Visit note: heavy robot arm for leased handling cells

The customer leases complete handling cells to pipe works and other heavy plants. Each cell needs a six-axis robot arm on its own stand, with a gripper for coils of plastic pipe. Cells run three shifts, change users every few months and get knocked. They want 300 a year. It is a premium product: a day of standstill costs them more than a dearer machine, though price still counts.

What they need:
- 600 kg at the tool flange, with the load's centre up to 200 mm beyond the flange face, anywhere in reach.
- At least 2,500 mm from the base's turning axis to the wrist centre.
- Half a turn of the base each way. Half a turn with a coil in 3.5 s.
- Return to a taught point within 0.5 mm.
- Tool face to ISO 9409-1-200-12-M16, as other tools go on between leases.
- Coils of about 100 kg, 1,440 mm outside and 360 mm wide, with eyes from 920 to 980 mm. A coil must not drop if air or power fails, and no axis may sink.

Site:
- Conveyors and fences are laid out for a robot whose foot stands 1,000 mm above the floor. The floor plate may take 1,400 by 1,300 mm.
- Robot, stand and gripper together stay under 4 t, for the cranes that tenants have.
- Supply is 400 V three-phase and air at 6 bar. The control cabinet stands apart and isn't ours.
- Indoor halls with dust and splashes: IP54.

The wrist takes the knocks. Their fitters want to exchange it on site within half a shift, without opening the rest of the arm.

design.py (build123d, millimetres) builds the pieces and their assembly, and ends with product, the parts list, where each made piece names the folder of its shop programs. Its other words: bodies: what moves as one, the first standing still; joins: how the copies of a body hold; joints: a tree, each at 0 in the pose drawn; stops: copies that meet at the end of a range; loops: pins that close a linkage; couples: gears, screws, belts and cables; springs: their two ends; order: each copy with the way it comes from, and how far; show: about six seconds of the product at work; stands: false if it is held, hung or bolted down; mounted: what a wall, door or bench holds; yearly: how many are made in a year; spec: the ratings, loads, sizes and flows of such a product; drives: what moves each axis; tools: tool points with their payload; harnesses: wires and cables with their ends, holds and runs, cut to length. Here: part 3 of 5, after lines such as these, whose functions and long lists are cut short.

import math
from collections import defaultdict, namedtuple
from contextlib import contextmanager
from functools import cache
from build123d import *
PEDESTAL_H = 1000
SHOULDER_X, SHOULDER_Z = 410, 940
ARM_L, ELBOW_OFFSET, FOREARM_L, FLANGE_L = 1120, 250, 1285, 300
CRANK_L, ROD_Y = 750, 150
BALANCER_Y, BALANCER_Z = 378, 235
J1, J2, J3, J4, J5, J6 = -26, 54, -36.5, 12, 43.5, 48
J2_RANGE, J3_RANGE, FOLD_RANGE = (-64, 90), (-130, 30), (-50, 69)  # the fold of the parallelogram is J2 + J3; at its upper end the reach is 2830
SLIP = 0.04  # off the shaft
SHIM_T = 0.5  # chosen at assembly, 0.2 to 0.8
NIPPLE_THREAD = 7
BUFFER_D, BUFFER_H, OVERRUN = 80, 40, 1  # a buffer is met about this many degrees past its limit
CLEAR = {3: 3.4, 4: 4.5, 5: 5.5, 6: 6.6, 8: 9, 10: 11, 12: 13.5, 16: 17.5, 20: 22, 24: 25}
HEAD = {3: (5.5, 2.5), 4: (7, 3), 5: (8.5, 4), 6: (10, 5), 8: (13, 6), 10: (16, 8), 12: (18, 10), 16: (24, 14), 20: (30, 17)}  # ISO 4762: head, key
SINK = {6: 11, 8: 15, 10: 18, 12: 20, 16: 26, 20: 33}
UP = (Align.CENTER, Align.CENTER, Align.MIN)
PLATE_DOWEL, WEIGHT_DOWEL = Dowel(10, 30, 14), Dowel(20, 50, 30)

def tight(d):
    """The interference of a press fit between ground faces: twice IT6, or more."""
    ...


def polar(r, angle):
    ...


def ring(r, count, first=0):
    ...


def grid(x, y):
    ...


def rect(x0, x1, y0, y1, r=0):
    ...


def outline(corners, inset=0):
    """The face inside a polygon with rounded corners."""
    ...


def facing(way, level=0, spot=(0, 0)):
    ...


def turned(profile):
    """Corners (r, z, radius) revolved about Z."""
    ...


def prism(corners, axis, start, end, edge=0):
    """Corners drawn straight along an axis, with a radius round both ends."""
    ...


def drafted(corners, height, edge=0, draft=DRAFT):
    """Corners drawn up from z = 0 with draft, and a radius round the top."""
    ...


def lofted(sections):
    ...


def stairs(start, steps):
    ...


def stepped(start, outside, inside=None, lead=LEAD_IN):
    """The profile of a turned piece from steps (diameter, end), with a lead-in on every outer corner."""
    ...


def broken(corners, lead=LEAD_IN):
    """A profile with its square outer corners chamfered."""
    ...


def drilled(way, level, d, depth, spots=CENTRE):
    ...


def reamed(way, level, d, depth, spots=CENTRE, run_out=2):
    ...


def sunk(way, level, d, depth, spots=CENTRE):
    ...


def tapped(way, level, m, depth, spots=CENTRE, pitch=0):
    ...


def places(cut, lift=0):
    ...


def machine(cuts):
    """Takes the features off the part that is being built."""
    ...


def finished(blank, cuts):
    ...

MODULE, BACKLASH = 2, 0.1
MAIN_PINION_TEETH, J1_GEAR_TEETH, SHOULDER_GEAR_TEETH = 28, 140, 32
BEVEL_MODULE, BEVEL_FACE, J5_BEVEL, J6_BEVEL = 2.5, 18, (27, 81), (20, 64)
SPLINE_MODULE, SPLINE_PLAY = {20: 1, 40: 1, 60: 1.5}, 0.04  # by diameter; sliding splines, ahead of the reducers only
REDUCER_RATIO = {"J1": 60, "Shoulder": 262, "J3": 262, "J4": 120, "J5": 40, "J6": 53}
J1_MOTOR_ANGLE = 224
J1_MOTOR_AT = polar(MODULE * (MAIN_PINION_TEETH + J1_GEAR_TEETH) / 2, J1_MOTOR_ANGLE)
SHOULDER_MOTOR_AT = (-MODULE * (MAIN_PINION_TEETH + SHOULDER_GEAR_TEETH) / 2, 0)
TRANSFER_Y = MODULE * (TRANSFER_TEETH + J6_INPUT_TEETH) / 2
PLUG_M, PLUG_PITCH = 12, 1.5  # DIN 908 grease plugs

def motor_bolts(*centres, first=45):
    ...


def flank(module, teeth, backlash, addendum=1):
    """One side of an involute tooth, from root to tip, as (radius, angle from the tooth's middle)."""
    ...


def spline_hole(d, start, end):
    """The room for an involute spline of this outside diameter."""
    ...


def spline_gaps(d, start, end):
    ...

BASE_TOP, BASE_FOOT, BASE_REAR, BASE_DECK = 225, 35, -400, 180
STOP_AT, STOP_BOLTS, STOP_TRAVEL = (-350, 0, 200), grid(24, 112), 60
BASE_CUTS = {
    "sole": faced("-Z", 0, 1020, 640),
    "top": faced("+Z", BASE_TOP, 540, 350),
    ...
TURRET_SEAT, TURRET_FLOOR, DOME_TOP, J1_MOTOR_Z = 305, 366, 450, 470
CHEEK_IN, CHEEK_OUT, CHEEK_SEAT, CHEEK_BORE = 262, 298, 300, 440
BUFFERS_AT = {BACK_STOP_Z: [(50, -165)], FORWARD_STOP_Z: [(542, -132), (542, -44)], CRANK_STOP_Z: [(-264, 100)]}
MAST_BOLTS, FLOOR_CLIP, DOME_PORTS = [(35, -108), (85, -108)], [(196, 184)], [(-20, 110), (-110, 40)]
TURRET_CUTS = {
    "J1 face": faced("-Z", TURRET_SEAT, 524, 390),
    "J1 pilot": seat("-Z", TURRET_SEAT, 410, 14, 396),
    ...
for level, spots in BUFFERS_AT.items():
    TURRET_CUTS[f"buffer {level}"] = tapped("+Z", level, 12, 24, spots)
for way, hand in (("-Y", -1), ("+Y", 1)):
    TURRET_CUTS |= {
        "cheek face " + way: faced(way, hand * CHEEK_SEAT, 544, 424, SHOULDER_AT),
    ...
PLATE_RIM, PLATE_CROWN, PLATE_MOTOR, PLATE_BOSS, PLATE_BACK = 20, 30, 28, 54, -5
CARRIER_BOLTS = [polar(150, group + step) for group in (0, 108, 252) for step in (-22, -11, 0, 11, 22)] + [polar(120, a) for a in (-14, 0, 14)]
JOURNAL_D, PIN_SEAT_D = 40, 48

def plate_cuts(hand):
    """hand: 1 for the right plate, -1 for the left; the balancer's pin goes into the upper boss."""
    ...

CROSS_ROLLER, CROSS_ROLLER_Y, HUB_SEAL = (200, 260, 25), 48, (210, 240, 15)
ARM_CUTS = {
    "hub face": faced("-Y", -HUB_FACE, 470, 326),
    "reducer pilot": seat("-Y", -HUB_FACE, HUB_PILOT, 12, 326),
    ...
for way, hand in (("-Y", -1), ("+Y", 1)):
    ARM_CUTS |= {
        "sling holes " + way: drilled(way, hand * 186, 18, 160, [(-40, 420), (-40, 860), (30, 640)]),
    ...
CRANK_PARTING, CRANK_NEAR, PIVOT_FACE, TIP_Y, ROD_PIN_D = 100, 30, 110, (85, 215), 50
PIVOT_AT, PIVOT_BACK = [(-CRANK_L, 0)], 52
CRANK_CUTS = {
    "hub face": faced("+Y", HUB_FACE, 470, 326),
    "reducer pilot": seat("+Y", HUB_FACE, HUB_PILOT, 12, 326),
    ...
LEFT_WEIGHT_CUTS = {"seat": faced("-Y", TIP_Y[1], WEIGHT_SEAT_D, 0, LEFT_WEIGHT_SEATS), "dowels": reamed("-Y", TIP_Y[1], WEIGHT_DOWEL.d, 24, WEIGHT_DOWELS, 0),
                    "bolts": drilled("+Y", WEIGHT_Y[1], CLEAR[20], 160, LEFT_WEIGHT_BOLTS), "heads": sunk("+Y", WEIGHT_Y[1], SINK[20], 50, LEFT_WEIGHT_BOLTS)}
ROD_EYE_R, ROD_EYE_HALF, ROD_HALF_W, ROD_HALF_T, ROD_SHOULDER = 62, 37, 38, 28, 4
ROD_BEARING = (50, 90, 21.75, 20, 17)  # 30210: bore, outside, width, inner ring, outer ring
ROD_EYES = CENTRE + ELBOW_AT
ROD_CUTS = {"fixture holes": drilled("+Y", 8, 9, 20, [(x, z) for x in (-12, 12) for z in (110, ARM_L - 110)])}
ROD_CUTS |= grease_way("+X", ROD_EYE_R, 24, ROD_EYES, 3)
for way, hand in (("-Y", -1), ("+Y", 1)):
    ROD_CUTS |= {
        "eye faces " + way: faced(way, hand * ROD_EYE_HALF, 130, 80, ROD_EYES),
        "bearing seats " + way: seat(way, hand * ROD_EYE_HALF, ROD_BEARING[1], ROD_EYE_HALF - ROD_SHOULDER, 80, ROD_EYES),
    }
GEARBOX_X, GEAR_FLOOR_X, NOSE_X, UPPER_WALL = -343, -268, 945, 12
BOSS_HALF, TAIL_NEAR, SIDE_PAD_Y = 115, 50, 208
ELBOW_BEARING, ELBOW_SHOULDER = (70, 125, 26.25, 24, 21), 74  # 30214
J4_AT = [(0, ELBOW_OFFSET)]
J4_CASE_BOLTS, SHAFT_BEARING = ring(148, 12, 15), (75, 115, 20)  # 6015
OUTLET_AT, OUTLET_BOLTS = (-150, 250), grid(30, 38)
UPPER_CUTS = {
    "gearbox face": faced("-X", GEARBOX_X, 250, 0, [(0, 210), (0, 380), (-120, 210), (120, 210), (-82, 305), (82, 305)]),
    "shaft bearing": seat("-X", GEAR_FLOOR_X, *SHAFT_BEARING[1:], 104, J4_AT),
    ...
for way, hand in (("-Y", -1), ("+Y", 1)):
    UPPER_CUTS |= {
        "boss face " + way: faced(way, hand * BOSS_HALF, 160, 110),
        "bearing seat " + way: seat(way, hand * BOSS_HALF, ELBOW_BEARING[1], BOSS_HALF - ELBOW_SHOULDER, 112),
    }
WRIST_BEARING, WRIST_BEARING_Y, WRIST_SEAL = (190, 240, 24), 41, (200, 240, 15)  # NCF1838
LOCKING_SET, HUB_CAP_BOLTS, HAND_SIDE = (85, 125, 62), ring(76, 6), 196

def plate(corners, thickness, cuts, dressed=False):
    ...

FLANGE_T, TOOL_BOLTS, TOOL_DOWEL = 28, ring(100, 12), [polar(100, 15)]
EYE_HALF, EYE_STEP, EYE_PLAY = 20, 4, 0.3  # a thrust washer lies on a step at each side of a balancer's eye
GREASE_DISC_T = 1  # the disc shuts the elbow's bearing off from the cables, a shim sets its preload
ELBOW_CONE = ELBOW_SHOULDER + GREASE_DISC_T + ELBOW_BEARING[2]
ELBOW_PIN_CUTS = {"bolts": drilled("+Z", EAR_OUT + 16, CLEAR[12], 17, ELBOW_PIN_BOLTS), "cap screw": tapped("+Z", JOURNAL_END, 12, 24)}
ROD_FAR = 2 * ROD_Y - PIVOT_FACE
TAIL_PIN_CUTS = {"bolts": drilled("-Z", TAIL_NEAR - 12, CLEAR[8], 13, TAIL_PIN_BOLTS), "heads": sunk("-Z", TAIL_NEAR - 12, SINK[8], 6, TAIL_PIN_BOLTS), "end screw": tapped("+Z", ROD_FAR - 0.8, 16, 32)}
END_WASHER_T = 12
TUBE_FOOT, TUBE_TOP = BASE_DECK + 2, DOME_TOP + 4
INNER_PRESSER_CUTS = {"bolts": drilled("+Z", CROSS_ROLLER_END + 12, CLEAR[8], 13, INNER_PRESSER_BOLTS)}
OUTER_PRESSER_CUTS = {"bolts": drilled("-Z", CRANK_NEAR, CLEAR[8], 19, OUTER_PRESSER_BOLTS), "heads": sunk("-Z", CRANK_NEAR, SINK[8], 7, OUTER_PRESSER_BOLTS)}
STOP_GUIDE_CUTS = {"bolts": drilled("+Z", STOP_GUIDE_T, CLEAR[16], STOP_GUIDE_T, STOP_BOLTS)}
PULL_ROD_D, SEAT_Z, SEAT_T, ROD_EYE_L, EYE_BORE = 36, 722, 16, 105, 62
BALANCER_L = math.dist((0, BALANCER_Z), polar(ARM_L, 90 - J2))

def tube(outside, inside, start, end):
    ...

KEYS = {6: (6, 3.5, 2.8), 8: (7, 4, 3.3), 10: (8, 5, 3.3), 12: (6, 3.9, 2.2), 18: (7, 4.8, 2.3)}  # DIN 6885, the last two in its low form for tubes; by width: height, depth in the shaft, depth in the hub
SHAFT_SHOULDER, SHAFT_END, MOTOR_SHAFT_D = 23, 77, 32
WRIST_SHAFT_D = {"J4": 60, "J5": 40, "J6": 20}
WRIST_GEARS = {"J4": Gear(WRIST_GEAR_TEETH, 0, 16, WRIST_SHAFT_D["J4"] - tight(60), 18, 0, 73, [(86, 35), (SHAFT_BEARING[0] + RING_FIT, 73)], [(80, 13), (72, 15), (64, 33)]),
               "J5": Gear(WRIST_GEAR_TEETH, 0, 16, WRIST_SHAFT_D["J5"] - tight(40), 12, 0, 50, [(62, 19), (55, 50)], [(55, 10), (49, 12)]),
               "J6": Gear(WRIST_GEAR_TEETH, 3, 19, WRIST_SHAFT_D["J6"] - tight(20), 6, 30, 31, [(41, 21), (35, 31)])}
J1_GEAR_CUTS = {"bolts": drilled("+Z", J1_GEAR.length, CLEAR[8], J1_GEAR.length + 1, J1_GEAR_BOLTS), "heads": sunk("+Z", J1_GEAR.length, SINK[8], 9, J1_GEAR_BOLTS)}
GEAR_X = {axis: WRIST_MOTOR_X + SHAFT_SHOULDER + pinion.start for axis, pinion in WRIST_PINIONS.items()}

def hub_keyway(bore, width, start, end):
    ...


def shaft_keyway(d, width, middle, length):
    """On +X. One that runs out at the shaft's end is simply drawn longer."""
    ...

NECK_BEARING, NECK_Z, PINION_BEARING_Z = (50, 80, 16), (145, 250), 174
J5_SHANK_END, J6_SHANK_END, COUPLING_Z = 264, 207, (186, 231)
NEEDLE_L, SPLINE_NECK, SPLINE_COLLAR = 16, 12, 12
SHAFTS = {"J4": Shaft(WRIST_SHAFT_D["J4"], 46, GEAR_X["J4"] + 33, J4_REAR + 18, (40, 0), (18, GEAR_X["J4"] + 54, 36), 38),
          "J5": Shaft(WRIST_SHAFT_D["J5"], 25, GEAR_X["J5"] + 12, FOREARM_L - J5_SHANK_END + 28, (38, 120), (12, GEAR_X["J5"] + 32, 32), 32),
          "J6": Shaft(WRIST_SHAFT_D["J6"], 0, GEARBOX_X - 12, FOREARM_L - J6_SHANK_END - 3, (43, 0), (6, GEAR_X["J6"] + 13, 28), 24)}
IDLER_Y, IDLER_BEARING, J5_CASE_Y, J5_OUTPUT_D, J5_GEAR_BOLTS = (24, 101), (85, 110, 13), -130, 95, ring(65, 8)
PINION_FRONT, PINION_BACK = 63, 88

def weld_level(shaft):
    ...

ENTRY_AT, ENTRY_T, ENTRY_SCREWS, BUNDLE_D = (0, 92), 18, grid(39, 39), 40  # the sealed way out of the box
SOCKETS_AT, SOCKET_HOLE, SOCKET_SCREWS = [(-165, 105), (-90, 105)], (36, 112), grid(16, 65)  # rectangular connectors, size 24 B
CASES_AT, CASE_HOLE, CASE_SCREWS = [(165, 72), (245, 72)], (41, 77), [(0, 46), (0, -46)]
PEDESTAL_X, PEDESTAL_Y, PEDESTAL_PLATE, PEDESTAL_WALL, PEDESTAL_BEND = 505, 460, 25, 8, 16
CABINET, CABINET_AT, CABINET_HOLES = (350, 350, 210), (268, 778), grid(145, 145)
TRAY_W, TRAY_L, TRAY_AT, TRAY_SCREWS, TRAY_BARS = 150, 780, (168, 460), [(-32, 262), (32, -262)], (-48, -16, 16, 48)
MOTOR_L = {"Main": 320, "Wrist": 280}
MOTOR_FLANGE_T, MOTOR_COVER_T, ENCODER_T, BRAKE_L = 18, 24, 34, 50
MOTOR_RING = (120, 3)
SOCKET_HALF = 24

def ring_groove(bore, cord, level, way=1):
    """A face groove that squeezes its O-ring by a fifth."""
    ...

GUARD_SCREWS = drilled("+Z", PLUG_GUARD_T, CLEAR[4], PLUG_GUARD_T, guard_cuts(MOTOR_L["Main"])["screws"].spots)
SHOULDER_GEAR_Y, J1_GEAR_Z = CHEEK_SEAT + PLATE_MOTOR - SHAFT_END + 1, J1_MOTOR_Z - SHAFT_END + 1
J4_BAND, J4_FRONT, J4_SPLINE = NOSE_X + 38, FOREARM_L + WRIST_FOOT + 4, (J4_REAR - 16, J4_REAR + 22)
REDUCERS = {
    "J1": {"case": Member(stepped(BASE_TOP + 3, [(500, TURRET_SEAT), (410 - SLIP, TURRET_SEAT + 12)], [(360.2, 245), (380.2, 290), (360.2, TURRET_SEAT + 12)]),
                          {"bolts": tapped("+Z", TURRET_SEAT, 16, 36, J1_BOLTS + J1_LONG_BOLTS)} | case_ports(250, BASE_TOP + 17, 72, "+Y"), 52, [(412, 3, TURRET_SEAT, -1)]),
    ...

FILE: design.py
def make_reducer(unit, member):
    sizes = REDUCERS[unit][member]
    with BuildPart() as part:
        add(turned(sizes.profile))
        machine(sizes.cuts)
        for hollow in [ring_groove(*g) for g in sizes.grooves] + [shaft_keyway(*k) for k in sizes.keyways]:
            add(hollow, mode=Mode.SUBTRACT)
        if (unit, member) == ("J4", "input"):
            add(spline_hole(WRIST_SHAFT_D["J4"], *J4_SPLINE), mode=Mode.SUBTRACT)
    return part.part


# ---------------------------------------------------------------- bevel gears: the cones' apex at the origin, the back toward +Z, a tooth on +X
Bevel = namedtuple("Bevel", "teeth mate front outside inside")  # steps (diameter, end) of hub or shank, and of the bore
CIRCLIP_Z, CIRCLIP_T, DOGS, DOG_H = PINION_BEARING_Z + 7, 1.2, 6, 6
IDLER_BACK = (TRANSFER_Y + DOG_H) / 2
BEVELS = {"J5 bevel pinion": Bevel(*J5_BEVEL, 86, [(58, NECK_Z[0] - SHIM_T), (NECK_BEARING[0], J5_SHANK_END)],
                                   [(32, 86 + NEEDLE_L), (28, PINION_BEARING_Z), (32, CIRCLIP_Z), (33.7, CIRCLIP_Z + 1.3), (32, CIRCLIP_Z + 4), (36, J5_SHANK_END)]),
          "J5 bevel gear": Bevel(*J5_BEVEL[::-1], 34, [(170, 52)], [(112, 52)]),
          "J6 shank pinion": Bevel(*J6_BEVEL, PINION_FRONT, [(25, PINION_BEARING_Z - SHIM_T), (20, CIRCLIP_Z), (19, CIRCLIP_Z + 1.3), (20, J6_SHANK_END)], [(0, J6_SHANK_END)]),
          "J6 bevel pinion": Bevel(*J6_BEVEL, PINION_FRONT, [(36, PINION_BACK)], [(20 - tight(20), PINION_BACK)]),
          "J6 bevel gear": Bevel(*J6_BEVEL[::-1], IDLER_Y[0], [(144, IDLER_Y[0] + 14), (126, IDLER_BACK)], [(IDLER_BEARING[1], IDLER_Y[0] + IDLER_BEARING[2]), (104, IDLER_BACK)])}
J5_GEAR_CUTS = {"bolts": drilled("-Z", 34, CLEAR[6], 19, J5_GEAR_BOLTS), "heads": sunk("-Z", 34, SINK[6], 7, J5_GEAR_BOLTS)}


def make_bevel(gear):
    cone, far = math.atan2(gear.teeth, gear.mate), BEVEL_MODULE * math.hypot(gear.teeth, gear.mate) / 2
    virtual, near = gear.teeth / math.cos(cone), 1 - BEVEL_FACE / far

    def heel(height, across=0):
        return Vector(far * math.sin(cone) + height * math.cos(cone), across, far * math.cos(cone) - height * math.sin(cone))
    side = [(x - BEVEL_MODULE * virtual / 2, y) for x, y in (polar(*p) for p in flank(BEVEL_MODULE, virtual, BACKLASH))]
    side[0] = (side[0][0] - 0.6, side[0][1])
    tooth = [heel(h, y) for h, y in side] + [heel(h, -y) for h, y in side[::-1]]
    root, inner = heel(-1.25 * BEVEL_MODULE) * 1.004, heel(-1.25 * BEVEL_MODULE) * (near - 0.004)
    _, *back, _ = stairs(root.Z + 3, gear.outside) + stairs(gear.front, gear.inside)[::-1]
    head = [(gear.inside[0][0] / 2, gear.front), (inner.X - 2, gear.front), (inner.X, inner.Z), (root.X, root.Z), (root.X - 1, root.Z + 2), (gear.outside[0][0] / 2, root.Z + 3.5)]
    with BuildPart() as part:
        add(turned(broken(head + back, 0.3)))
        one = lofted([Face(Wire.make_polygon([p * size for p in tooth])) for size in (near, 1)])
        with PolarLocations(0, gear.teeth):
            add(one)
    return part.part


def make_j5_bevel_pinion():
    return make_bevel(BEVELS["J5 bevel pinion"]) - spline_hole(WRIST_SHAFT_D["J5"], COUPLING_Z[1] + 1, J5_SHANK_END)


def make_j5_bevel_gear():
    return finished(make_bevel(BEVELS["J5 bevel gear"]), J5_GEAR_CUTS)


def make_j6_shank_pinion():
    return make_bevel(BEVELS["J6 shank pinion"]) - spline_gaps(WRIST_SHAFT_D["J6"], COUPLING_Z[0], J6_SHANK_END)


def make_j6_bevel_pinion():
    return make_bevel(BEVELS["J6 bevel pinion"]) - hub_keyway(20, 6, PINION_FRONT - 4, PINION_BACK)


def make_j6_bevel_gear():
    """One half of the double idler. The gear maker welds the two together round their dogs."""
    with BuildPart() as half:
        add(make_bevel(BEVELS["J6 bevel gear"]))
        with BuildSketch(Plane.XY.offset(IDLER_BACK)):
            with PolarLocations(0, DOGS):
                Polygon(polar(40, 0), polar(70, 0), polar(70, 180 / DOGS), polar(40, 180 / DOGS), align=None)
        extrude(amount=-DOG_H, mode=Mode.SUBTRACT)
    return half.part


def make_spline_coupling():
    d, end = WRIST_SHAFT_D["J6"], COUPLING_Z[1]
    return turned(stepped(COUPLING_Z[0], [(28, end)], [(d - 3 * SPLINE_MODULE[d], end)], 1.5)) - spline_hole(d, *COUPLING_Z)


# ---------------------------------------------------------------- standard parts
BEARINGS = {"6004": ("ball bearing", 20, 42, 12, 69), "6015": ("sealed ball bearing", *SHAFT_BEARING, 650), "6206": ("ball bearing", 30, 62, 16, 200), "7010": ("sealed angular contact ball bearing", *NECK_BEARING, 260),
            "61804": ("sealed ball bearing", 20, 32, 7, 18), "61907": ("sealed ball bearing", 35, 55, 10, 80), "61911": ("sealed ball bearing", 55, 80, 13, 190), "61817": ("ball bearing", *IDLER_BEARING, 270),
            "NCF1838": ("separable full complement cylindrical roller bearing", *WRIST_BEARING, 2400), "NA6908": ("sealed needle roller bearing", JOURNAL_D, EYE_BORE, 2 * EYE_HALF, 430),
            "RB20025": ("crossed roller bearing", *CROSS_ROLLER, 4000)}  # kind, bore, outside, width, grams
Taper = namedtuple("Taper", "bore outside width inner outer corner roller lean apex slant grams")  # apex: where the cones meet; slant: from there to a roller's middle
TAPERS = {"30210": Taper(*ROD_BEARING, 1.5, 9.4, 14.12, -127.99, 143.474, 540), "30214": Taper(*ELBOW_BEARING, 2, 12.9, 14.144, -179.922, 199.5, 1250)}
TAPER_ANGLE, TAPER_ROLLERS = 15.996, 20


def make_bearing_ring(number, which):
    _, bore, outside, width, _ = BEARINGS[number]
    split_d, track = bore + 0.32 * (outside - bore), 0.08 * (outside - bore)
    if which == "inner":
        return turned(stepped(0, [(split_d, 0.3 * width), (split_d - track, 0.7 * width), (split_d, width)], [(bore, width)], 0.3))
    return turned(stepped(0, [(outside, width)], [(split_d + 0.08, 0.3 * width + 0.04), (split_d - track + 0.08, 0.7 * width - 0.04), (split_d + 0.08, width)], 0.3))


def make_taper_cup(t):
    """Its back lies on z = 0."""
    slope = math.tan(math.radians(TAPER_ANGLE))
    with BuildPart() as cup:
        Cylinder(t.outside / 2, t.outer, align=UP)
        fillet(cup.edges().filter_by(GeomType.CIRCLE).sort_by(Axis.Z)[0], 1.5)
        Cone(0.04 - t.apex * slope, 0.04 + (t.outer - t.apex) * slope, t.outer, align=UP, mode=Mode.SUBTRACT)
    return cup.part


def make_taper_cone(t):
    half = math.radians(TAPER_ANGLE - t.lean)
    low, high, long = t.width - 0.87 * t.inner, t.width - 0.19 * t.inner, 0.68 * t.inner
    small, large = ((z - t.apex) * math.tan(math.radians(t.lean) - half) + 0.05 for z in (low, high))
    cage, flare = (t.bore + t.outside) / 4 + 0.2 * t.roller, 0.41 * t.inner * math.tan(math.radians(t.lean))
    with BuildPart() as cone:
        with Locations((0, 0, (low + high) / 2)):
            Cone(cage - flare, cage + flare, 0.82 * t.inner)
            Cone(cage - flare - 0.12 * t.roller, cage + flare - 0.12 * t.roller, 0.82 * t.inner, mode=Mode.SUBTRACT)
        with Locations(*[Rot(0, 0, 360 * k / TAPER_ROLLERS) * Pos(0, 0, t.apex) * Rot(0, t.lean, 0) * Pos(0, 0, t.slant) for k in range(TAPER_ROLLERS)]):
            Cone((t.slant - long / 2) * math.tan(half), (t.slant + long / 2) * math.tan(half), long)
        with BuildSketch(Plane.XZ):
            Polygon((t.bore / 2, t.width - t.inner), (small + 0.12 * t.roller, t.width - t.inner), (small + 0.12 * t.roller, low), (small, low), (large, high),
                    (large + 0.35 * t.roller, high), (large + 0.35 * t.roller, t.width), (t.bore / 2, t.width), align=None)
        revolve(axis=Axis.Z)
        fillet(cone.edges().filter_by(GeomType.CIRCLE).group_by(Axis.Z)[-1].sort_by(SortBy.RADIUS)[0], t.corner)
    return cone.part


def make_seal(shaft, outside, width):
    r, rim = shaft / 2, outside / 2
    return turned([(r + 1, 0), (rim, 0), (rim, width), (rim - 2, width), (rim - 2, 2), (r + 3, 2), (r + 3, width - 2), (r, width - 3)])


def make_o_ring(bore, cord):
    with BuildPart() as part:
        Torus((bore + cord) / 2, cord / 2)
    return part.part


def make_key(width, length):
    """Lies along Z, its floor on x = 0."""
    with BuildPart() as key:
        with BuildSketch(Plane.YZ):
            SlotOverall(length, width, rotation=90)
        extrude(amount=KEYS[width][0])
    return key.part

def make_dowel(pin):
    return turned(stepped(0, [(pin.d, pin.length)]))


def make_diamond_pin(pin):
    """Four flats leave its head two lands, on Y, each a quarter of the diameter wide; the hole may lie 0.08 off along X."""
    land, waist, r = pin.d / 8, 0.35 * pin.d, pin.d / 2
    with BuildSketch() as head:
        Polygon((waist, 0), (land, r), (-land, r), (-waist, 0), (-land, -r), (land, -r), align=None)
        Circle(r - SLIP / 2, mode=Mode.INTERSECT)
    with BuildPart() as part:
        add(make_dowel(pin))
        with BuildSketch(Plane.XY.offset(pin.shank)):
            Circle(r + 1)
            add(head.sketch, mode=Mode.SUBTRACT)
        extrude(amount=pin.length, mode=Mode.SUBTRACT)
    return part.part


def socketed(profile, top, key, depth):
    with BuildPart() as part:
        add(turned(profile))
        with BuildSketch(Plane.XY.offset(top)):
            RegularPolygon(key / 2, 6, major_radius=False)
        extrude(amount=-depth, mode=Mode.SUBTRACT)
    return part.part


def make_screw(m, length):
    head, key = HEAD[m]
    return socketed([(0, -length), (m / 2 - 0.4, -length), (m / 2, 0.4 - length), (m / 2, 0), (head / 2, 0), (head / 2, 0.9 * m), (head / 2 - 0.09 * m, m), (0, m)], m, key, 0.55 * m)


def make_button_screw():
    return socketed([(0, -8), (2, -8), (2, 0), (3.8, 0), (3.8, 0.4), (2.8, 1.6, 2), (1.6, 2.2), (0, 2.2)], 2.2, 2.5, 1.3)


def make_grease_plug():
    return socketed([(0, -9), (PLUG_M / 2, -9), (PLUG_M / 2, 0), (8.5, 0), (8.5, 3), (0, 3)], 3, 6, 7)


def make_nut(m, across, height):
    with BuildPart() as nut:
        with BuildSketch():
            RegularPolygon(across / 2, 6, major_radius=False)
            Circle(m / 2, mode=Mode.SUBTRACT)
        extrude(amount=height)
    return nut.part


def make_spherical_washer():
    return turned([(5.25, -3.45), (10.5, -0.3), (10.5, 0.55), (5.25, 0.55)])


def make_lock_nut():
    with BuildPart() as nut:
        add(turned(stepped(0, [(59, 1.5), (70, 11)], [(NECK_BEARING[0], 11)], 0.5)))
        with PolarLocations(35, 4):
            Box(5, 6, 22, mode=Mode.SUBTRACT)
    return nut.part


def make_circlip(outside, inside):
    with BuildPart() as circlip:
        add(tube(outside, inside, 0, CIRCLIP_T))
        with Locations((outside / 2, 0)):
            Box(outside, 3, 4, mode=Mode.SUBTRACT)
    return circlip.part


def make_shim(inside, outside, holes=()):
    return finished(tube(outside, inside + 0.2, 0, SHIM_T), {"holes": drilled("+Z", SHIM_T, CLEAR[6], 1, holes)} if holes else {})


def make_locking_assembly():
    """Its screws draw two cones into slit rings, which grip shaft and hub without play."""
    bore, outside, length = LOCKING_SET
    head = socketed(stepped(0, [(HEAD[10][0], 10)]), 10, HEAD[10][1], 5.5)
    with BuildPart() as assembly:
        add(turned(stepped(0, [(outside, length)], [(bore, length)])))
        with Locations(*[(x, y, length) for x, y in ring((bore + outside) / 4, 11)]):
            add(head)
    return assembly.part


def make_grease_nipple():
    with BuildPart() as nipple:
        add(turned([(0, -4.5), (3, -4.5), (3, 4), (2, 5), (2, 7), (3.25, 8.5, 1.5), (2, 11.5), (0, 11.5)]))
        with BuildSketch(Plane.XY.offset(1)):
            RegularPolygon(3.5, 6, major_radius=False)
        extrude(amount=3)
    return nipple.part


def make_buffer():
    return turned([(0, -20), (6, -20), (6, 0), (BUFFER_D / 2, 0), (BUFFER_D / 2 - 1, BUFFER_H, 4), (0, BUFFER_H)])


def make_cable_entry():
    """A split frame whose rubber insert closes round each line."""
    with BuildPart() as entry:
        add(prism(rect(-47, 47, -47, 47, 8), "Z", 0, ENTRY_T))
        Hole(BUNDLE_D / 2)
        with Locations(*ENTRY_SCREWS):
            Hole(CLEAR[5] / 2)
    return entry.part


def make_panel_socket():
    with BuildPart() as socket:
        add(prism(rect(-21.5, 21.5, -70, 70, 4), "Z", 0, 4))
        add(prism(rect(-21.5, 21.5, -60, 60, 5), "Z", 4, 28))
        add(prism(rect(-17, 17, -55, 55, 3), "Z", -16, 0))
        with Locations(*SOCKET_SCREWS):
            Hole(CLEAR[4] / 2)
    return socket.part


def make_hood():
    with BuildPart() as hood:
        add(drafted(rect(-21.5, 21.5, -60, 60, 9), 56, 5, 3))
        add(prism([(*p, 1) for p in ring(21, 6, 30)], "Z", 56, 64))
        add(turned([(0, 64), (17.5, 64), (17.5, 80, 3), (0, 80)]))
    return hood.part


CASE_CUTS = {"lid screws": tapped("+Z", 4, 4, 10, [(-15, 0), (15, 0)])}


def make_battery_case():
    with BuildPart() as case:
        with BuildSketch():
            SlotOverall(106, 50, rotation=90)
            with Locations(*CASE_SCREWS):
                Circle(CLEAR[4] / 2, mode=Mode.SUBTRACT)
        extrude(amount=4)
        with BuildSketch():
            SlotOverall(CASE_HOLE[1] - 1, CASE_HOLE[0] - 1, rotation=90)
        extrude(amount=-60)
        with Locations((0, 17.5, 4), (0, -17.5, 4)):
            Hole(17.3, 61.5)
        machine(CASE_CUTS)
    return case.part


def make_battery_lid():
    with BuildPart() as lid:
        add(drafted(rect(-21, 21, -39, 39, 20), 8, 2, 5))
        with Locations(*CASE_CUTS["lid screws"].spots):
            Hole(CLEAR[4] / 2)
    return lid.part


def make_air_inlet():
    with BuildPart() as inlet:
        add(turned(stepped(-20, [(16, 3), (17, 22)], lead=0.3)))
        add(prism([(*p, 1) for p in ring(13, 6)], "Z", 0, 7))
        Hole(4)
    return inlet.part


def make_cabinet():
    w, h, d = CABINET
    with BuildPart() as cabinet:
        add(prism(rect(-w / 2, w / 2, -h / 2, h / 2, 4), "Z", 0, d - 18))
        add(prism(rect(2 - w / 2, w / 2 - 2, 2 - h / 2, h / 2 - 2, 2), "Z", 2, d), mode=Mode.SUBTRACT)
        with Locations(*CABINET_HOLES):
            Hole(CLEAR[8] / 2)
    return cabinet.part


def make_cabinet_door():
    w, h, d = CABINET
    with BuildPart() as door:
        add(prism(rect(-w / 2, w / 2, -h / 2, h / 2, 5), "Z", d - 18, d, 1.5))
        add(Pos(40 - w / 2, 0) * turned(stepped(d - 1, [(28, d + 6), (14, d + 10)])))  # lock
    return door.part


def make_cable_tray():
    """A wire-mesh tray: it lies along Y on two straps."""
    half, side = TRAY_W / 2, 54
    with BuildPart() as tray:
        with Locations(*[(x, 0, z) for x in (-half + 3, half - 3) for z in (30, side)], *[(x, 0, 7) for x in TRAY_BARS]):
            Cylinder(2, TRAY_L, rotation=(90, 0, 0))
        hoop = [(-half - 2, side + 2), (-half - 2, 2, 8), (half + 2, 2, 8), (half + 2, side + 2), (half - 2, side + 2), (half - 2, 6, 4), (2 - half, 6, 4), (2 - half, side + 2)]
        add([prism(hoop, "Y", y - 2, y + 2) for y in range(-350, 351, 100)])
        with Locations(*TRAY_SCREWS):
            Box(90, 30, 3, align=UP)
            Hole(CLEAR[8] / 2, 4)
    return tray.part


def clip_centre(d):
    return Pos(0, d / 2 + 8, d / 2 + 3)


def make_clip(d):
    """Its screw stands at the origin; the bundle runs along X."""
    with BuildPart() as clip:
        add(prism(rect(-9, 9, -8, d / 2 + 8, 3), "Z", 0, 2))
        add(clip_centre(d) * Rot(0, 90, 0) * tube(d + 5.6, d, -9, 9))
        Hole(CLEAR[6] / 2, 3)
    return clip.part


def make_outlet():
    with BuildPart() as outlet:
        add(prism(rect(-40, 40, -47, 47, 6), "Z", 0, 5))
        add(Pos(0, 0, 5) * drafted(rect(-40, 40, -28, 28, 8), 50, 5, 3))
        add(facing("+X", 36, (0, 28)) * tube(38, 0, 0, 26))
        with Locations(*OUTLET_BOLTS):
            Hole(CLEAR[6] / 2)
    return outlet.part


# ---------------------------------------------------------------- gripper: the tool flange at the origin, the robot toward +Z, the coil toward +Y
TUBE_SIDE, TUBE_WALL, TUBE_R = 50, 3, 5
FRAME_X, FRAME_Y, FRAME_Z, BEARER_X = 490, (-255, 205), (-595, 25), 240  # to the tubes' middles
TUBE_L = {"Frame post": FRAME_Z[1] - FRAME_Z[0] + TUBE_SIDE, "Frame rail": 2 * FRAME_X - TUBE_SIDE, "Frame tie": FRAME_Y[1] - FRAME_Y[0] - TUBE_SIDE,
          "Frame stub": FRAME_X - BEARER_X, "Frame bridge": 2 * BEARER_X - TUBE_SIDE}
ADAPTER_T, JAW_T, SHELF_T = 20, 15, 8
ADAPTER = rect(-BEARER_X - 35, BEARER_X + 35, -148, 148, 10)
ADAPTER_CUTS = {"bolts": drilled("-Z", 0, CLEAR[16], ADAPTER_T, TOOL_BOLTS[::2]), "dowel": reamed("-Z", 0, 12, ADAPTER_T + 1, [(-x, y) for x, y in TOOL_DOWEL])}
COIL_Z, COIL_Y, COIL_EYE, PIPE_D, COIL_LAYERS, COIL_TURNS = -275, 335, 480, 63, 4, 6
STRAPS, STRAP_W, FIRST_STRAP = 6, 16, 12
# Four jaws spread in the coil's eye, each on a roller guide; the cylinders only push. The upper pair runs to its end and carries the coil, the lower pair clamps it.
# They grip eyes of 900 to 990, and the lips keep the coil on
FINGER_D, FINGER_L, FINGER_Z, LIP_D = 60, 380, 55, 100
SLIDE_BODY, SLIDE_STROKE, SLIDE_AXIS, SLIDE_Y, SLIDE_BOLTS, ROD_END = (200, 84, 110), 100, 80, 270, grid(70, 32), 26
RAIL, RAIL_BOLTS, CARRIAGE, CARRIAGE_BOLTS = (240, 34, 29), [(x, 0) for x in (-80, 0, 80)], (124, 70, 55), grid(25, 25)  # profile rail guide, size 35
JAW_BLOCK, JAW_PLATE, JAW_BOLTS = (112, 76, 50), rect(-56, 56, -38, 52, 8), [(x, SLIDE_AXIS - FINGER_Z + z) for x, z in grid(44, 14)]
JAW_CUTS = {"bolts": drilled("+Z", JAW_T, CLEAR[10], JAW_T, JAW_BOLTS)}
JAW_BLOCK_CUTS = {"bolts": drilled("+Z", JAW_BLOCK[2], CLEAR[8], JAW_BLOCK[2], CARRIAGE_BOLTS), "rod": tapped("+X", JAW_BLOCK[0] / 2, 16, 26, [(0, SLIDE_AXIS - CARRIAGE[2])])}
JAW_BLOCK_CUTS |= {way: tapped(way, hand * JAW_BLOCK[1] / 2, 10, 19, [(x, FINGER_Z - CARRIAGE[2] + z) for x, z in JAW_BOLTS]) for way, hand in (("-Y", -1), ("+Y", 1))}
RAIL_CUTS = {"bolts": drilled("+Z", RAIL[2], CLEAR[8], RAIL[2], RAIL_BOLTS), "heads": sunk("+Z", RAIL[2], 14, 12, RAIL_BOLTS)}
CARRIAGE_CUTS = {"bolts": tapped("+Z", CARRIAGE[2], 8, 13, CARRIAGE_BOLTS)}
Jaws = namedtuple("Jaws", "shelf x rail slide side opens")  # the shelf's height; x of finger, rail and cylinder; 1 if the cylinder lies outboard; travel from the coil


def jaws(shelf, side, opens):
    x = math.sqrt((COIL_EYE - FINGER_D / 2) ** 2 - (shelf + FINGER_Z - COIL_Z) ** 2)
    out = SLIDE_STROKE - opens if side > 0 else opens
    return Jaws(shelf, x, round(x - opens + SLIDE_STROKE / 2), x + side * (JAW_BLOCK[0] / 2 + ROD_END + out + SLIDE_BODY[0] / 2), side, opens)


def shelf_cuts(pair):
    spots = [(pair.slide + x, y) for x, y in SLIDE_BOLTS] + [(pair.rail + x, y) for x, y in RAIL_BOLTS]
    return {"bolts": tapped("+Z", JAW_T, 8, JAW_T + 3, [(hand * x, y) for hand in (-1, 1) for x, y in spots])}


UPPER_JAWS, LOWER_JAWS = jaws(FRAME_Z[1] + TUBE_SIDE / 2 + JAW_T, 1, SLIDE_STROKE), jaws(FRAME_Z[0] + TUBE_SIDE / 2 + JAW_T, -1, 70)
TOP_SHELF = rect(-FRAME_X - 25, FRAME_X + 25, -90, 64, 8)
SADDLE_PLATE = [(hand * x, y, 8) for hand in (1, -1) for x, y in ((FRAME_X - 32, -68), (FRAME_X - 32, -34), (FRAME_X + 10, -34), (FRAME_X + 10, 64))[::hand]]
FIELD_BOX, FIELD_BOLTS = (280, 160, 110), grid(120, 60)
VALVES, VALVE_BOLTS = (420, 110, 110), grid(198, 40)
SENSOR_BOX_X = 355
LOW_SHELF = rect(-FRAME_X + 30, FRAME_X - 30, FRAME_Y[0] + 5, FRAME_Y[1] - 5, 8)
LOW_SHELF_CUTS = {"bolts": tapped("+Z", SHELF_T, 6, SHELF_T + 3, [(x, y - 120) for x, y in VALVE_BOLTS] + [(hand * SENSOR_BOX_X + y, x) for hand in (-1, 1) for x, y in FIELD_BOLTS])}
BOX_PLATE = rect(-165, 165, -90, 90, 8)
BOX_PLATE_CUTS = {"bolts": tapped("+Z", SHELF_T, 6, SHELF_T + 3, FIELD_BOLTS)}


def frame_tube(name):
    with BuildPart() as part:
        with BuildSketch():
            RectangleRounded(TUBE_SIDE, TUBE_SIDE, TUBE_R)
            RectangleRounded(TUBE_SIDE - 2 * TUBE_WALL, TUBE_SIDE - 2 * TUBE_WALL, TUBE_R - TUBE_WALL, mode=Mode.SUBTRACT)
        extrude(amount=TUBE_L[name] / 2, both=True)
    return part.part


def make_frame_post():
    return frame_tube("Frame post")


def make_frame_rail():
    return frame_tube("Frame rail")


def make_frame_tie():
    return frame_tube("Frame tie")


def make_frame_stub():
    return frame_tube("Frame stub")


def make_frame_bridge():
    return frame_tube("Frame bridge")


def make_adapter_plate():
    return plate(ADAPTER, ADAPTER_T, ADAPTER_CUTS, dressed=True)


def make_top_shelf():
    return plate(TOP_SHELF, JAW_T, shelf_cuts(UPPER_JAWS), dressed=True)


def make_low_shelf():
    return plate(LOW_SHELF, SHELF_T, LOW_SHELF_CUTS, dressed=True)


def make_box_plate():
    return plate(BOX_PLATE, SHELF_T, BOX_PLATE_CUTS)


def make_jaw_plate():
    return plate(JAW_PLATE, JAW_T, JAW_CUTS)


def make_saddle_plate():
    return plate(SADDLE_PLATE, JAW_T, shelf_cuts(LOWER_JAWS), dressed=True)


def make_finger():
    return tube(FINGER_D, FINGER_D - 10, 0, FINGER_L)


def make_finger_lip():
    return tube(LIP_D, 0, 0, SHELF_T)


def make_jaw_block():
    with BuildPart() as block:
        Box(*JAW_BLOCK, align=UP)
        machine(JAW_BLOCK_CUTS)
    return block.part


def rail_section(play=0):
    _, w, h = RAIL
    side = [(w / 2, 0), (w / 2, 9), (w / 2 - 5, 13), (w / 2 - 5, 16), (w / 2, 21), (w / 2, h + play)]
    return [(hand * (y + play), z) for hand in (1, -1) for y, z in side[::hand]]


def make_guide_rail():
    return finished(prism(rail_section(), "X", -RAIL[0] / 2, RAIL[0] / 2), RAIL_CUTS)


def make_carriage():
    l, w, h = CARRIAGE
    return finished(prism(rect(-w / 2, w / 2, 6.5, h, 2), "X", -l / 2, l / 2) - prism(rail_section(0.02), "X", -l, l), CARRIAGE_CUTS)


def make_slide_body():
    """A block cylinder; its rod comes out toward -X."""
    l, w, h = SLIDE_BODY
    with BuildPart() as body:
        add(prism(rect(-w / 2, w / 2, 0, h, 5), "X", -l / 2, l / 2))
        add([prism(rect(y - 4, y + 4, h / 2 - 3, h / 2 + 3), "X", -l, l) for y in (-w / 2, w / 2)], mode=Mode.SUBTRACT)  # sensor slots
        add(facing("+X", -l / 2, (0, SLIDE_AXIS)) * turned(stepped(0, [(20.06, 40), (50.06, 60 + SLIDE_STROKE)], lead=0.01)), mode=Mode.SUBTRACT)
        with Locations(*[(x, y, h) for x, y in SLIDE_BOLTS]):
            CounterBoreHole(CLEAR[8] / 2, SINK[8] / 2, 12)
    return body.part


def make_slide_yoke():
    """Piston, rod and floating joint, drawn in."""
    with BuildPart() as yoke:
        add(facing("+X", -SLIDE_BODY[0] / 2, (0, SLIDE_AXIS)) * turned(stepped(-ROD_END - 22, [(16, -ROD_END), (44, -3), (20, 40 + SLIDE_STROKE), (50, 60 + SLIDE_STROKE)])))
    return yoke.part


def make_field_box():
    w, h, d = FIELD_BOX
    with BuildPart() as box:
        add(prism(rect(-w / 2, w / 2, -h / 2, h / 2, 8), "Z", 0, d - 24))
        add(prism(rect(-w / 2 - 1, w / 2 + 1, -h / 2 - 1, h / 2 + 1, 9), "Z", d - 25, d, 3))
        with Locations(*[(x, y, d) for x, y in FIELD_BOLTS]):
            CounterBoreHole(CLEAR[6] / 2, SINK[6] / 2, 17)
    return box.part


def make_valve_terminal():
    w, h, d = VALVES
    with BuildPart() as valves:
        add(prism(rect(-w / 2, w / 2, -h / 2, h / 2, 4), "Z", 0, 10))
        add(prism(rect(25 - w / 2, w / 2 - 25, -h / 2, h / 2, 4), "Z", 10, 50))
        add([prism(rect(x - 24, x + 24, 6 - h / 2, h / 2 - 6, 5), "Z", 46, d, 3) for x in range(-150, 151, 60)])
        with Locations(*VALVE_BOLTS):
            Hole(CLEAR[6] / 2)
    return valves.part


def make_pipe_coil():
    with BuildPart() as coil:
        with BuildSketch(Plane.XZ):
            with Locations((COIL_EYE + PIPE_D / 2, PIPE_D / 2)):
                with GridLocations(PIPE_D - 4, PIPE_D - 4, COIL_LAYERS, COIL_TURNS, align=(Align.MIN, Align.MIN)):
                    Circle(PIPE_D / 2)
                Rectangle((PIPE_D - 4) * (COIL_LAYERS - 1), (PIPE_D - 4) * (COIL_TURNS - 1), align=(Align.MIN, Align.MIN))
        revolve(axis=Axis.Z)
    return coil.part


def make_strap():
    depth, width = ((PIPE_D - 4) * (count - 1) + PIPE_D for count in (COIL_LAYERS, COIL_TURNS))
    hoop = rect(COIL_EYE - 0.07, COIL_EYE + depth, 0, width, PIPE_D / 2)
    with BuildPart() as strap:
        extrude(Plane.XZ * (outline(hoop, -0.8) - outline(hoop)), amount=STRAP_W / 2, both=True)
    return strap.part


# ---------------------------------------------------------------- cable mast on the turret
MAST_T, MAST_BEND, MAST_X, MAST_Y, MAST_H, MAST_FOOT = 8, 10, (15, 115), -80, 215, 48
MAST_CLIP = [(92, 175)]
MAST_CUTS = {"bolts": drilled("+Z", MAST_T, CLEAR[8], MAST_T, MAST_BOLTS), "clip": tapped("+Y", MAST_Y, 6, MAST_T + 3, MAST_CLIP)}


def make_cable_mast():
    y, t = MAST_Y, MAST_T
    return finished(prism([(y - MAST_FOOT, 0), (y, 0, MAST_BEND + t), (y, MAST_H), (y - t, MAST_H), (y - t, t, MAST_BEND), (y - MAST_FOOT, t)], "X", *MAST_X), MAST_CUTS)


TURRET = Pos(0, 0, PEDESTAL_H)
BASE = TURRET * Rot(0, 0, -J1)
FLOOR = Rot(0, 0, -J1)
SHOULDER = TURRET * Pos(SHOULDER_X, 0, SHOULDER_Z)
ARM = SHOULDER * Rot(0, J2, 0)
CRANK = SHOULDER * Rot(0, -J3, 0)
ROD = CRANK * Pos(-CRANK_L, ROD_Y, 0) * Rot(0, J2 + J3, 0)
ELBOW = ARM * Pos(0, 0, ARM_L)
UPPER = ELBOW * Rot(0, -J2 - J3, 0)
FOREARM = UPPER * facing("+X", 0, J4_AT[0])
WRIST = UPPER * Pos(FOREARM_L, 0, ELBOW_OFFSET) * Rot(J4, 0, 0)
HAND = WRIST * Rot(0, J5, 0)
FLANGE = HAND * facing("+X", FLANGE_L) * Rot(0, 0, J6 - 90)
GRIPPER = FLANGE * Rot(0, 180, 0)
PANEL = BASE * facing("-X", BASE_REAR) * Rot(0, 0, 180)
BALANCER_LEAN = math.degrees(math.asin(ARM_L * math.sin(math.radians(J2)) / BALANCER_L))
FLIP = Rot(180, 0, 0)


def up(z):
    return Pos(0, 0, z)


def spin(angle):
    return Rot(0, 0, angle)


def at(frame, *point):
    return [round(v, 4) for v in (frame * Pos(*point or (0, 0, 0))).position]


def along(frame, *way):
    return [round(v, 6) for v in ((frame * Pos(*way or (0, 0, 1))).position - frame.position).normalized()]


def moves(frame, *shifts):
    return [[round(v, 4) for v in (frame * Pos(*shift)).position - frame.position] for shift in shifts]


# ================================================================ assembly, step by step
# Cap screws are class 12.9; screws and studs go in with thread locker. Metal joints of the grease baths and of the connector box take flange sealant,
# and screws whose holes open into a bath take thread sealant. Grease and sealants are not listed
PLACES, BODIES, JOINS, STEPS, JOINTS, COUPLES, LOOPS, SPRINGS, DRIVES = defaultdict(list), defaultdict(list), [], [[]], [], [], [], [], []
ENDS, HOLDS = {}, {}


def place(piece, body, *frames):
    """Adds copies to a body, and gives their names."""
    names = [f"{piece}-{len(PLACES[piece]) + k + 1}" for k in range(len(frames))]
    PLACES[piece] += frames
    BODIES[body] += names
    return names


def step(names, way, travel=300, **more):
    STEPS[-1].append({"put": names} | (more or ({"from": way, "travel": travel} if STEPS[-1] else {})))
    return names[0]


def put(piece, body, frame, way=(0, 0, 1), travel=300, **joins):
    """One copy, which comes from `way` in its own frame; joins: kind=copy or copies."""
    name = step(place(piece, body, frame), along(frame, *way), travel)
    JOINS.extend([name, other, kind] for kind, others in joins.items() for other in ([others] if isinstance(others, str) else others))
    return name


@contextmanager
def bench(name, way, travel=600):
    STEPS.append([])
    yield
    steps = STEPS.pop()
    STEPS[-1].append({"group": name, "steps": steps})
    step(["@" + name], way, travel)


def bolt(m, length, body, frames, travel=150, **way_in):
    return step(place(f"Screw M{m}x{length}", body, *frames), along(frames[0]), max(travel, length + 5), **way_in)


def heads(frame, cut):
    """Where screws bear in a feature."""
    return [frame * p for p in places(cut, -cut.depth if cut.kind == "sink" else 0)]


def hinge(name, on, frame, span=None, **more):
    JOINTS.append({"name": name, "type": "hinge", "on": on, "moves": more.pop("moves", name), "at": at(frame), "axis": along(frame)} | ({"range": span} if span else {}) | more)


def couple(follows, drive, ratio, between, **more):
    COUPLES.append({"follows": follows, "drive": drive, "ratio": ratio, "between": between} | more)


def bearing(number, frame, inner, outer, way=(0, 0, 1), travel=300):
    """inner, outer: each ring's body, and the copy that it is pressed on; a ring without one is slid on and clamped."""
    # Pressed seats are k5 and N7; most are drawn at their nominal size
    rings = place(f"Bearing {number} inner", inner[0], frame) + place(f"Bearing {number} outer", outer[0], frame)
    JOINS.extend([name, copy, "press"] for name, seat_of in zip(rings, (inner, outer)) for copy in seat_of[1:])
    step(rings, along(frame, *way), travel)


def o_ring(body, frame, bore, cord, level, way):
    put(f"O-ring {bore}x{cord}", body, frame * up(level + way * 0.4 * cord), (0, 0, -way), 200)


def key(body, frame, d, width, middle, length, shaft, **way_in):
    JOINS.append([step(place(f"Key {width}x{length}", body, frame * Pos(d / 2 - KEYS[width][1], 0, middle)), along(frame, 1, 0, 0), 20, **way_in), shaft, "press"])


def dowels(pin, body, frames, seat_of):
    """A round pin locates the piece, and a diamond pin clocks it: its lands stand square to the line between the two."""
    first, second = (frame * up(-pin.shank) for frame in frames)
    toward = (second.inverse() * first).position
    put(f"Dowel {pin.d}x{pin.length}", body, first, press=seat_of)
    put(f"Diamond pin {pin.d}x{pin.length}", body, second * spin(math.degrees(math.atan2(toward.Y, toward.X))), press=seat_of)


def coupled_across(part, link, mate, frame, d):
    """Two parts of a drive that turn as one, by a spline or dogs, where it passes from one link to the next."""
    hinge(part, link, frame)
    LOOPS.append({"between": [part, mate], "at": at(frame, d / 2, 0, 0), "axis": along(frame)})


def nipples(body, frame, cuts, travel=20):
    for spot in heads(frame, cuts["nipple"]):
        put("Grease nipple", body, spot * up(NIPPLE_THREAD - cuts["nipple"].depth), travel=travel)


def seal(sizes, body, frame, way, seat_of):
    put("Seal {}x{}x{}".format(*sizes), body, frame, (0, 0, way), press=seat_of)


def reducer(unit, *seats):
    """seats: the body and the frame of case, carrier and input. Gives their copies."""
    members = dict(zip(REDUCERS[unit], seats))
    names = [place(f"{unit} reducer {member}", *where)[0] for member, where in members.items()]
    step(names, None)
    for name, (member, (body, frame)) in zip(names, members.items()):
        for groove in REDUCERS[unit][member].grooves:
            o_ring(body, frame, *groove)
        for keyway in REDUCERS[unit][member].keyways:
            key(body, frame, *keyway, name)
        for feature, cut in REDUCERS[unit][member].cuts.items():
            if feature.startswith("port face"):
                put("Grease plug", body, heads(frame, cut)[0])
    return names


def motor(axis, size, body, frame, pinion, mesh, angled=None):
    """mesh: the angle, in the motor's frame, at which its gear lies. angled: the way the cable leaves an angled power plug. Gives the pinion's copy."""
    rotor, turning, length = f"{axis} rotor", frame * spin(mesh), MOTOR_L[size]
    with bench(f"{axis} motor", along(frame), 120):
        parts = [place(f"{size} motor {part}", body, frame)[0] for part in ("housing", "stator", "brake", "cover", "encoder")] + place(f"{size} motor rotor", rotor, turning)
        step(parts, None)
        o_ring(body, frame, *MOTOR_RING, 0, 1)
        key(rotor, turning, MOTOR_SHAFT_D, 10, -50, 32, parts[-1])
        gear = put(pinion, rotor, turning * FLIP * up(SHAFT_SHOULDER))
        put("Shaft washer", rotor, turning * FLIP * up(SHAFT_END))
        bolt(10, 25, rotor, [turning * FLIP * up(SHAFT_END + 3)])
    bolt(12, 35, body, [frame * Pos(x, y, MOTOR_FLANGE_T) for x, y in motor_bolts((0, 0))])
    hinge(rotor, body, frame)
    DRIVES.append({"joint": axis, "by": [parts[1], parts[-1]], "brake": True})
    ENDS[axis + "p"] = {"on": parts[0], "by": "M23 6", "at": at(frame, 0, 110, length - 40), "out": along(frame, 0, 1, 0), "keyed": "sleeves with the axis's number"}
    if angled:
        ENDS[axis + "p"]["exit"] = along(frame, *angled)
    ENDS[axis + "e"] = {"on": parts[4], "by": "M12 8", "at": at(frame, 0, 66, length + MOTOR_COVER_T + 16), "out": along(frame, 0, 1, 0), "keyed": "sleeves with the axis's number"}
    return gear


def clip(name, d, body, frame, length=12, **way_in):
    names = place(f"Clip {d}", body, frame)
    step(names, along(frame), 50, **way_in)
    bolt(6, length, body, [frame * up(2)], 40, **way_in)
    HOLDS[name] = {"by": names[0], "at": at(frame * clip_centre(d)), "along": along(frame, 1, 0, 0)}


# ---- pedestal: MIG fillet welds
foot = put("Pedestal foot", "base", FLOOR)
walls = [put("Pedestal wall", "base", FLOOR * up(PEDESTAL_PLATE) * spin(turn), weld=foot) for turn in (0, 180)]
JOINS.append([*walls, "weld"])
put("Pedestal top", "base", BASE * up(-PEDESTAL_PLATE), weld=walls)
cabinet = FLOOR * facing("-Y", -PEDESTAL_Y, CABINET_AT)
put("Cabinet", "base", cabinet)
bolt(8, 10, "base", [cabinet * Pos(x, y, 2) for x, y in CABINET_HOLES], 250)
put("Cabinet door", "base", cabinet)
TRAY = FLOOR * facing("-X", -PEDESTAL_X, TRAY_AT) * spin(180)
put("Cable tray", "base", TRAY)
bolt(8, 12, "base", [TRAY * Pos(x, y, 3) for x, y in TRAY_SCREWS])

# ---- base and J1
base = put("Base", "base", BASE)
anchors = heads(BASE, BASE_CUTS["anchor faces"])
step(place("Washer M20", "base", *anchors), [0, 0, 1])
bolt(20, 60, "base", [f * up(3) for f in anchors], 250)
with bench("J1 stop", [0, 0, 1]):
    put("Stop guide", "base", BASE * Pos(*STOP_AT))
    put("Stop post", "J1 stop", BASE * Pos(*STOP_AT), (0, 0, -1))
bolt(16, 60, "base", heads(BASE * Pos(*STOP_AT), STOP_GUIDE_CUTS["bolts"]))
# The turret's dog moves the post, which then lies where it is left
JOINTS.append({"name": "J1 stop", "type": "slide", "on": "base", "moves": "J1 stop", "at": at(BASE, *STOP_AT), "axis": along(BASE, 0, 1, 0), "range": [-STOP_TRAVEL, STOP_TRAVEL], "holds_by": "load"})
with bench("Cable tube", [0, 0, 1], 300):
    cable_tube = put("Cable tube", "base", BASE)
    for frame in (up(TUBE_FOOT) * FLIP, up(TUBE_TOP)):
        put("Cable bush", "base", BASE * frame, press=cable_tube)
JOINS.append([cable_tube, base, "press"])
j1_input = TURRET * spin(J1_MOTOR_ANGLE + 180 / J1_GEAR_TEETH)
with bench("J1 reducer", [0, 0, 1]):
    case, carrier, inlet = reducer("J1", ("turret", TURRET), ("base", BASE), ("J1 input", j1_input))
bolt(16, 100, "base", heads(BASE, REDUCERS["J1"]["carrier"].cuts["heads"]), 280)
gear = put("Centre gear", "J1 input", j1_input * up(J1_GEAR_Z))
bolt(8, 20, "J1 input", heads(j1_input * up(J1_GEAR_Z), J1_GEAR_CUTS["heads"]))
turret = put("Turret", "turret", TURRET)
bolt(16, 90, "turret", heads(TURRET, TURRET_CUTS["J1 heads"]), path=moves(TURRET, (0, 0, 400), (1000, 0, 0)))
bolt(16, 160, "turret", heads(TURRET, TURRET_CUTS["J1 long heads"]), 1000)
put("Grease plug", "turret", heads(TURRET, TURRET_CUTS["skirt boss"])[0])
put("Seal 90x110x12", "turret", TURRET * up(DOME_TOP - 1) * FLIP, (0, 0, -1), press=turret)
step(place("Grease plug", "turret", *heads(TURRET, TURRET_CUTS["grease faces"])), [0, 0, 1])
step(place("Buffer", "turret", *[TURRET * facing("+Z", level, spot) for level, spots in BUFFERS_AT.items() for spot in spots]), [0, 0, 1])
hinge("J1", "base", TURRET, [-180 - J1, 180 - J1], moves="turret")
hinge("J1 input", "turret", TURRET)
J1_MOTOR = TURRET * Pos(*J1_MOTOR_AT, J1_MOTOR_Z) * spin(J1_MOTOR_ANGLE + 90)
pinion = motor("J1", "Main", "turret", J1_MOTOR, "Main pinion", 90, (0, 0, 1))
couple("J1 input", "J1", REDUCER_RATIO["J1"], [inlet, carrier], unit=True)
couple("J1 rotor", "J1 input", -J1_GEAR_TEETH / MAIN_PINION_TEETH, [pinion, gear])
clip("floor", 18, "turret", heads(TURRET, TURRET_CUTS["floor clip"])[0] * spin(-90), path=[[0, 0, 900]])
mast = TURRET * up(DOME_TOP)
put("Cable mast", "turret", mast)
bolt(8, 20, "turret", heads(mast, MAST_CUTS["bolts"]))
clip("mast", 40, "turret", heads(mast, MAST_CUTS["clip"])[0] * spin(125), 10, path=[[0, 60, 0], [0, 0, 700]])

# ---- lower arm, crank, J2 and J3
with bench("Arm and crank", along(ARM), 900):
    arm = put("Lower arm", "arm", ARM)
    for name, frame in zip(("arm1", "arm2"), heads(ARM, ARM_CUTS["clip bolts"])):
        clip(name, 28, "arm", frame * spin(-90))
    put("Buffer", "arm", heads(ARM, ARM_CUTS["buffer"])[0])
    arm_hub, crank_hub = (link * facing("+Y") for link in (ARM, CRANK))
    with bench("Crank", along(crank_hub), 300):
        crank = put("Crank", "crank", CRANK)
        bearing("RB20025", arm_hub * up(CROSS_ROLLER_Y), ("arm",), ("crank",), (0, 0, -1))
        seal(HUB_SEAL, "crank", crank_hub * up(CRANK_NEAR), -1, put("Outer presser", "crank", crank_hub, (0, 0, -1)))
        bolt(8, 25, "crank", heads(crank_hub, OUTER_PRESSER_CUTS["heads"]))
        put("Grease plug", "crank", heads(CRANK, CRANK_CUTS["grease port"])[0])
        for feature in ("right dowels", "left dowels"):
            dowels(WEIGHT_DOWEL, "crank", heads(CRANK, CRANK_CUTS[feature]), crank)
    put("Inner presser", "arm", arm_hub)
    bolt(8, 25, "arm", heads(arm_hub, INNER_PRESSER_CUTS["bolts"]))
# J2 and J3 limit each other: the controller keeps their sum within FOLD_RANGE, and a buffer stops the parallelogram just past each end.
hinge("J2", "turret", SHOULDER * facing("+Y"), [limit - J2 for limit in J2_RANGE], moves="arm", after={"J3": -8 - J3})
hinge("J3", "turret", SHOULDER * facing("-Y"), [limit - J3 for limit in J3_RANGE], moves="crank")
SHOULDER_MOTOR = {}
for axis, unit, way, link, body, hand, name in (("J2", "Shoulder", "-Y", ARM, "arm", 1, "Right"), ("J3", "J3", "+Y", CRANK, "crank", -1, "Left")):
    side, cuts = SHOULDER * facing(way), plate_cuts(hand)
    turning = side * spin(180 + 180 / SHOULDER_GEAR_TEETH)
    with bench(f"{axis} reducer", along(side), 300):
        case, carrier, inlet = reducer(unit, (body, link * facing(way)), ("turret", side), (f"{axis} input", turning))
        gear = put("Shoulder gear", f"{axis} input", turning * up(SHOULDER_GEAR_Y), press=inlet)
    bolt(12, 50, body, heads(link * facing(way), REDUCERS[unit]["case"].cuts["bolts"]))
    cheek = side * up(CHEEK_SEAT)
    with bench(f"{name} plate", along(side), 200):
        put("Balancer pin", "turret", side * Pos(0, hand * BALANCER_Z), (0, 0, -1), press=put(f"{name} shoulder plate", "turret", cheek))
    bolt(16, 50, "turret", heads(cheek, cuts["carrier heads"]) + heads(cheek, cuts["rim heads"]))
    step(place("Grease plug", "turret", *heads(cheek, cuts["grease faces"])), along(side))
    SHOULDER_MOTOR[axis] = cheek * Pos(*SHOULDER_MOTOR_AT, PLATE_MOTOR) * spin(90 + 90 * hand)
    pinion = motor(axis, "Main", "turret", SHOULDER_MOTOR[axis], "Main pinion", 90 + 90 * hand)
    guard = SHOULDER_MOTOR[axis] * facing("+X", SOCKET_HALF)
    put("Plug guard", "turret", guard, travel=60)
    bolt(4, 10, "turret", heads(guard, GUARD_SCREWS))
    hinge(f"{axis} input", "turret", side)
    couple(f"{axis} input", axis, -REDUCER_RATIO[unit], [inlet, case], unit=True)
    couple(f"{axis} rotor", f"{axis} input", -SHOULDER_GEAR_TEETH / MAIN_PINION_TEETH, [pinion, gear])

# ---- upper arm and link rod
elbow_sides = [ELBOW * facing(way) for way in ("-Y", "+Y")]
with bench("Upper arm", along(ARM), 500):
    upper = put("Upper arm", "upper arm", UPPER)
    for k, side in enumerate(elbow_sides):
        put("Grease disc", "upper arm", side * up(ELBOW_SHOULDER))
        bearing("30214", side * up(ELBOW_SHOULDER + GREASE_DISC_T), ("arm", f"Elbow pin-{k + 1}"), ("upper arm", upper))
        put("Seal 100x125x12", "upper arm", side * up(BOSS_HALF - 1) * FLIP, (0, 0, -1), press=upper)
    nipples("upper arm", UPPER, UPPER_CUTS)
    put("Buffer", "upper arm", heads(UPPER, UPPER_CUTS["buffer"])[0])
    clip("tail", 28, "upper arm", heads(UPPER, UPPER_CUTS["tail clip"])[0] * spin(180), path=moves(UPPER, (0, 0, -12), (300, 0, 0), (0, 0, -200)))

for side, name in zip(elbow_sides, ("Right", "Left")):
    with bench(f"{name} elbow pin", along(side), 300):
        put("Elbow pin", "arm", side)
        put("Shim", "arm", side * up(ELBOW_CONE), (0, 0, -1))
    bolt(12, 40, "arm", heads(side, ELBOW_PIN_CUTS["bolts"]), 250)
hinge("elbow", "arm", ELBOW * facing("+Y"), moves="upper arm")
tail, knuckle = (link * facing("+Y", 0, PIVOT_AT[0]) for link in (UPPER, CRANK))
put("Tail pin", "upper arm", tail, (0, 0, -1))
bolt(8, 20, "upper arm", heads(tail, TAIL_PIN_CUTS["heads"]))
with bench("Link rod", along(tail), 300):
    rod = put("Link rod", "rod", ROD)
    nipples("rod", ROD, ROD_CUTS)
    for eye, body, pin in zip(ROD_EYES, ("crank", "upper arm"), ("Crank pin-1", "Tail pin-1")):
        for way in ("-Y", "+Y"):
            side = ROD * facing(way, 0, eye)
            if way == "+Y":
                put("Cone spacer", body, side)
            bearing("30210", side * up(ROD_SHOULDER), (body, pin), ("rod", rod))
            put("Seal 70x90x10", "rod", side * up(ROD_EYE_HALF - 0.8) * FLIP, (0, 0, -1), press=rod)
            put("Rod spacer", body, side * up(ROD_SHOULDER + ROD_BEARING[2]))
put("End washer", "upper arm", tail * up(ROD_FAR))
bolt(16, 35, "upper arm", [tail * up(ROD_FAR + END_WASHER_T)])
put("Crank pin", "crank", knuckle)
put("Pin washer", "crank", heads(CRANK, CRANK_CUTS["pin washer"])[0])
bolt(16, 35, "crank", [heads(CRANK, CRANK_CUTS["pin washer"])[0] * up(12)])
hinge("rod", "crank", knuckle)
LOOPS.append({"between": ["rod", "upper arm"], "at": at(tail, 0, 0, ROD_Y), "axis": along(tail)})
put("Right counterweight", "crank", CRANK, (0, -1, 0))
bolt(20, 140, "crank", heads(CRANK, CRANK_CUTS["weight heads"]))
put("Left counterweight", "crank", CRANK, (0, 1, 0))
bolt(20, 140, "crank", heads(CRANK, LEFT_WEIGHT_CUTS["heads"]), 250)

# ---- elbow gearbox: the three shafts are nested on the bench, and go in from the rear
rolled, REARWARD = FOREARM * spin(J4), (0, 0, -1)
wrist_gears = {}


def drive_shaft(axis, number, housing):
    """A long shaft with its splined end, its key, its gear, and the bearing on that gear's hub; housing: the body and the copy that take the outer ring."""
    body, sizes, gear = f"{axis} shaft", SHAFTS[axis], WRIST_GEARS[axis]
    shaft, seated = put(body, body, rolled), rolled * up(GEAR_X[axis] - gear.start)
    splined = put(f"{axis} spline end", body, rolled, weld=shaft)
    key(body, rolled, sizes.d, *sizes.keyway, shaft)
    with bench(f"{axis} gear", along(rolled, *REARWARD), 200):
        wrist_gears[axis] = put(f"{axis} gear", body, seated, press=shaft)
        bearing(number, seated * up(gear.journal[0][1]), (body, wrist_gears[axis]), housing)
    return shaft, splined


with bench("Drive shafts", along(rolled, *REARWARD), 1500):
    _, j4_end = drive_shaft("J4", "6015", ("upper arm",))
    put("Needle bush HK4016", "J4 shaft", rolled * up(SHAFTS["J4"].end - NEEDLE_L), press=j4_end)
    with bench("J5 shaft", along(rolled, *REARWARD), 1500):
        j5_shaft, _ = drive_shaft("J5", "61911", ("J4 shaft",))
        for x in ((SHAFTS["J5"].start + SHAFTS["J5"].end) / 2, weld_level(SHAFTS["J5"]) - 34):
            put("Steady bush", "J5 shaft", rolled * up(x), travel=800, glue=j5_shaft)
    with bench("J6 shaft", along(rolled, *REARWARD), 1500):
        j6_shaft, _ = drive_shaft("J6", "61907", ("J5 shaft",))
        put("Shim 20x24", "J6 shaft", rolled * up(GEARBOX_X - SHIM_T), REARWARD)  # sets the end play of the whole nest
        bearing("6004", rolled * up(GEARBOX_X - SHIM_T) * FLIP, ("J6 shaft", j6_shaft), ("upper arm",))
dowels(PLATE_DOWEL, "upper arm", heads(UPPER, UPPER_CUTS["plate dowels"]), upper)
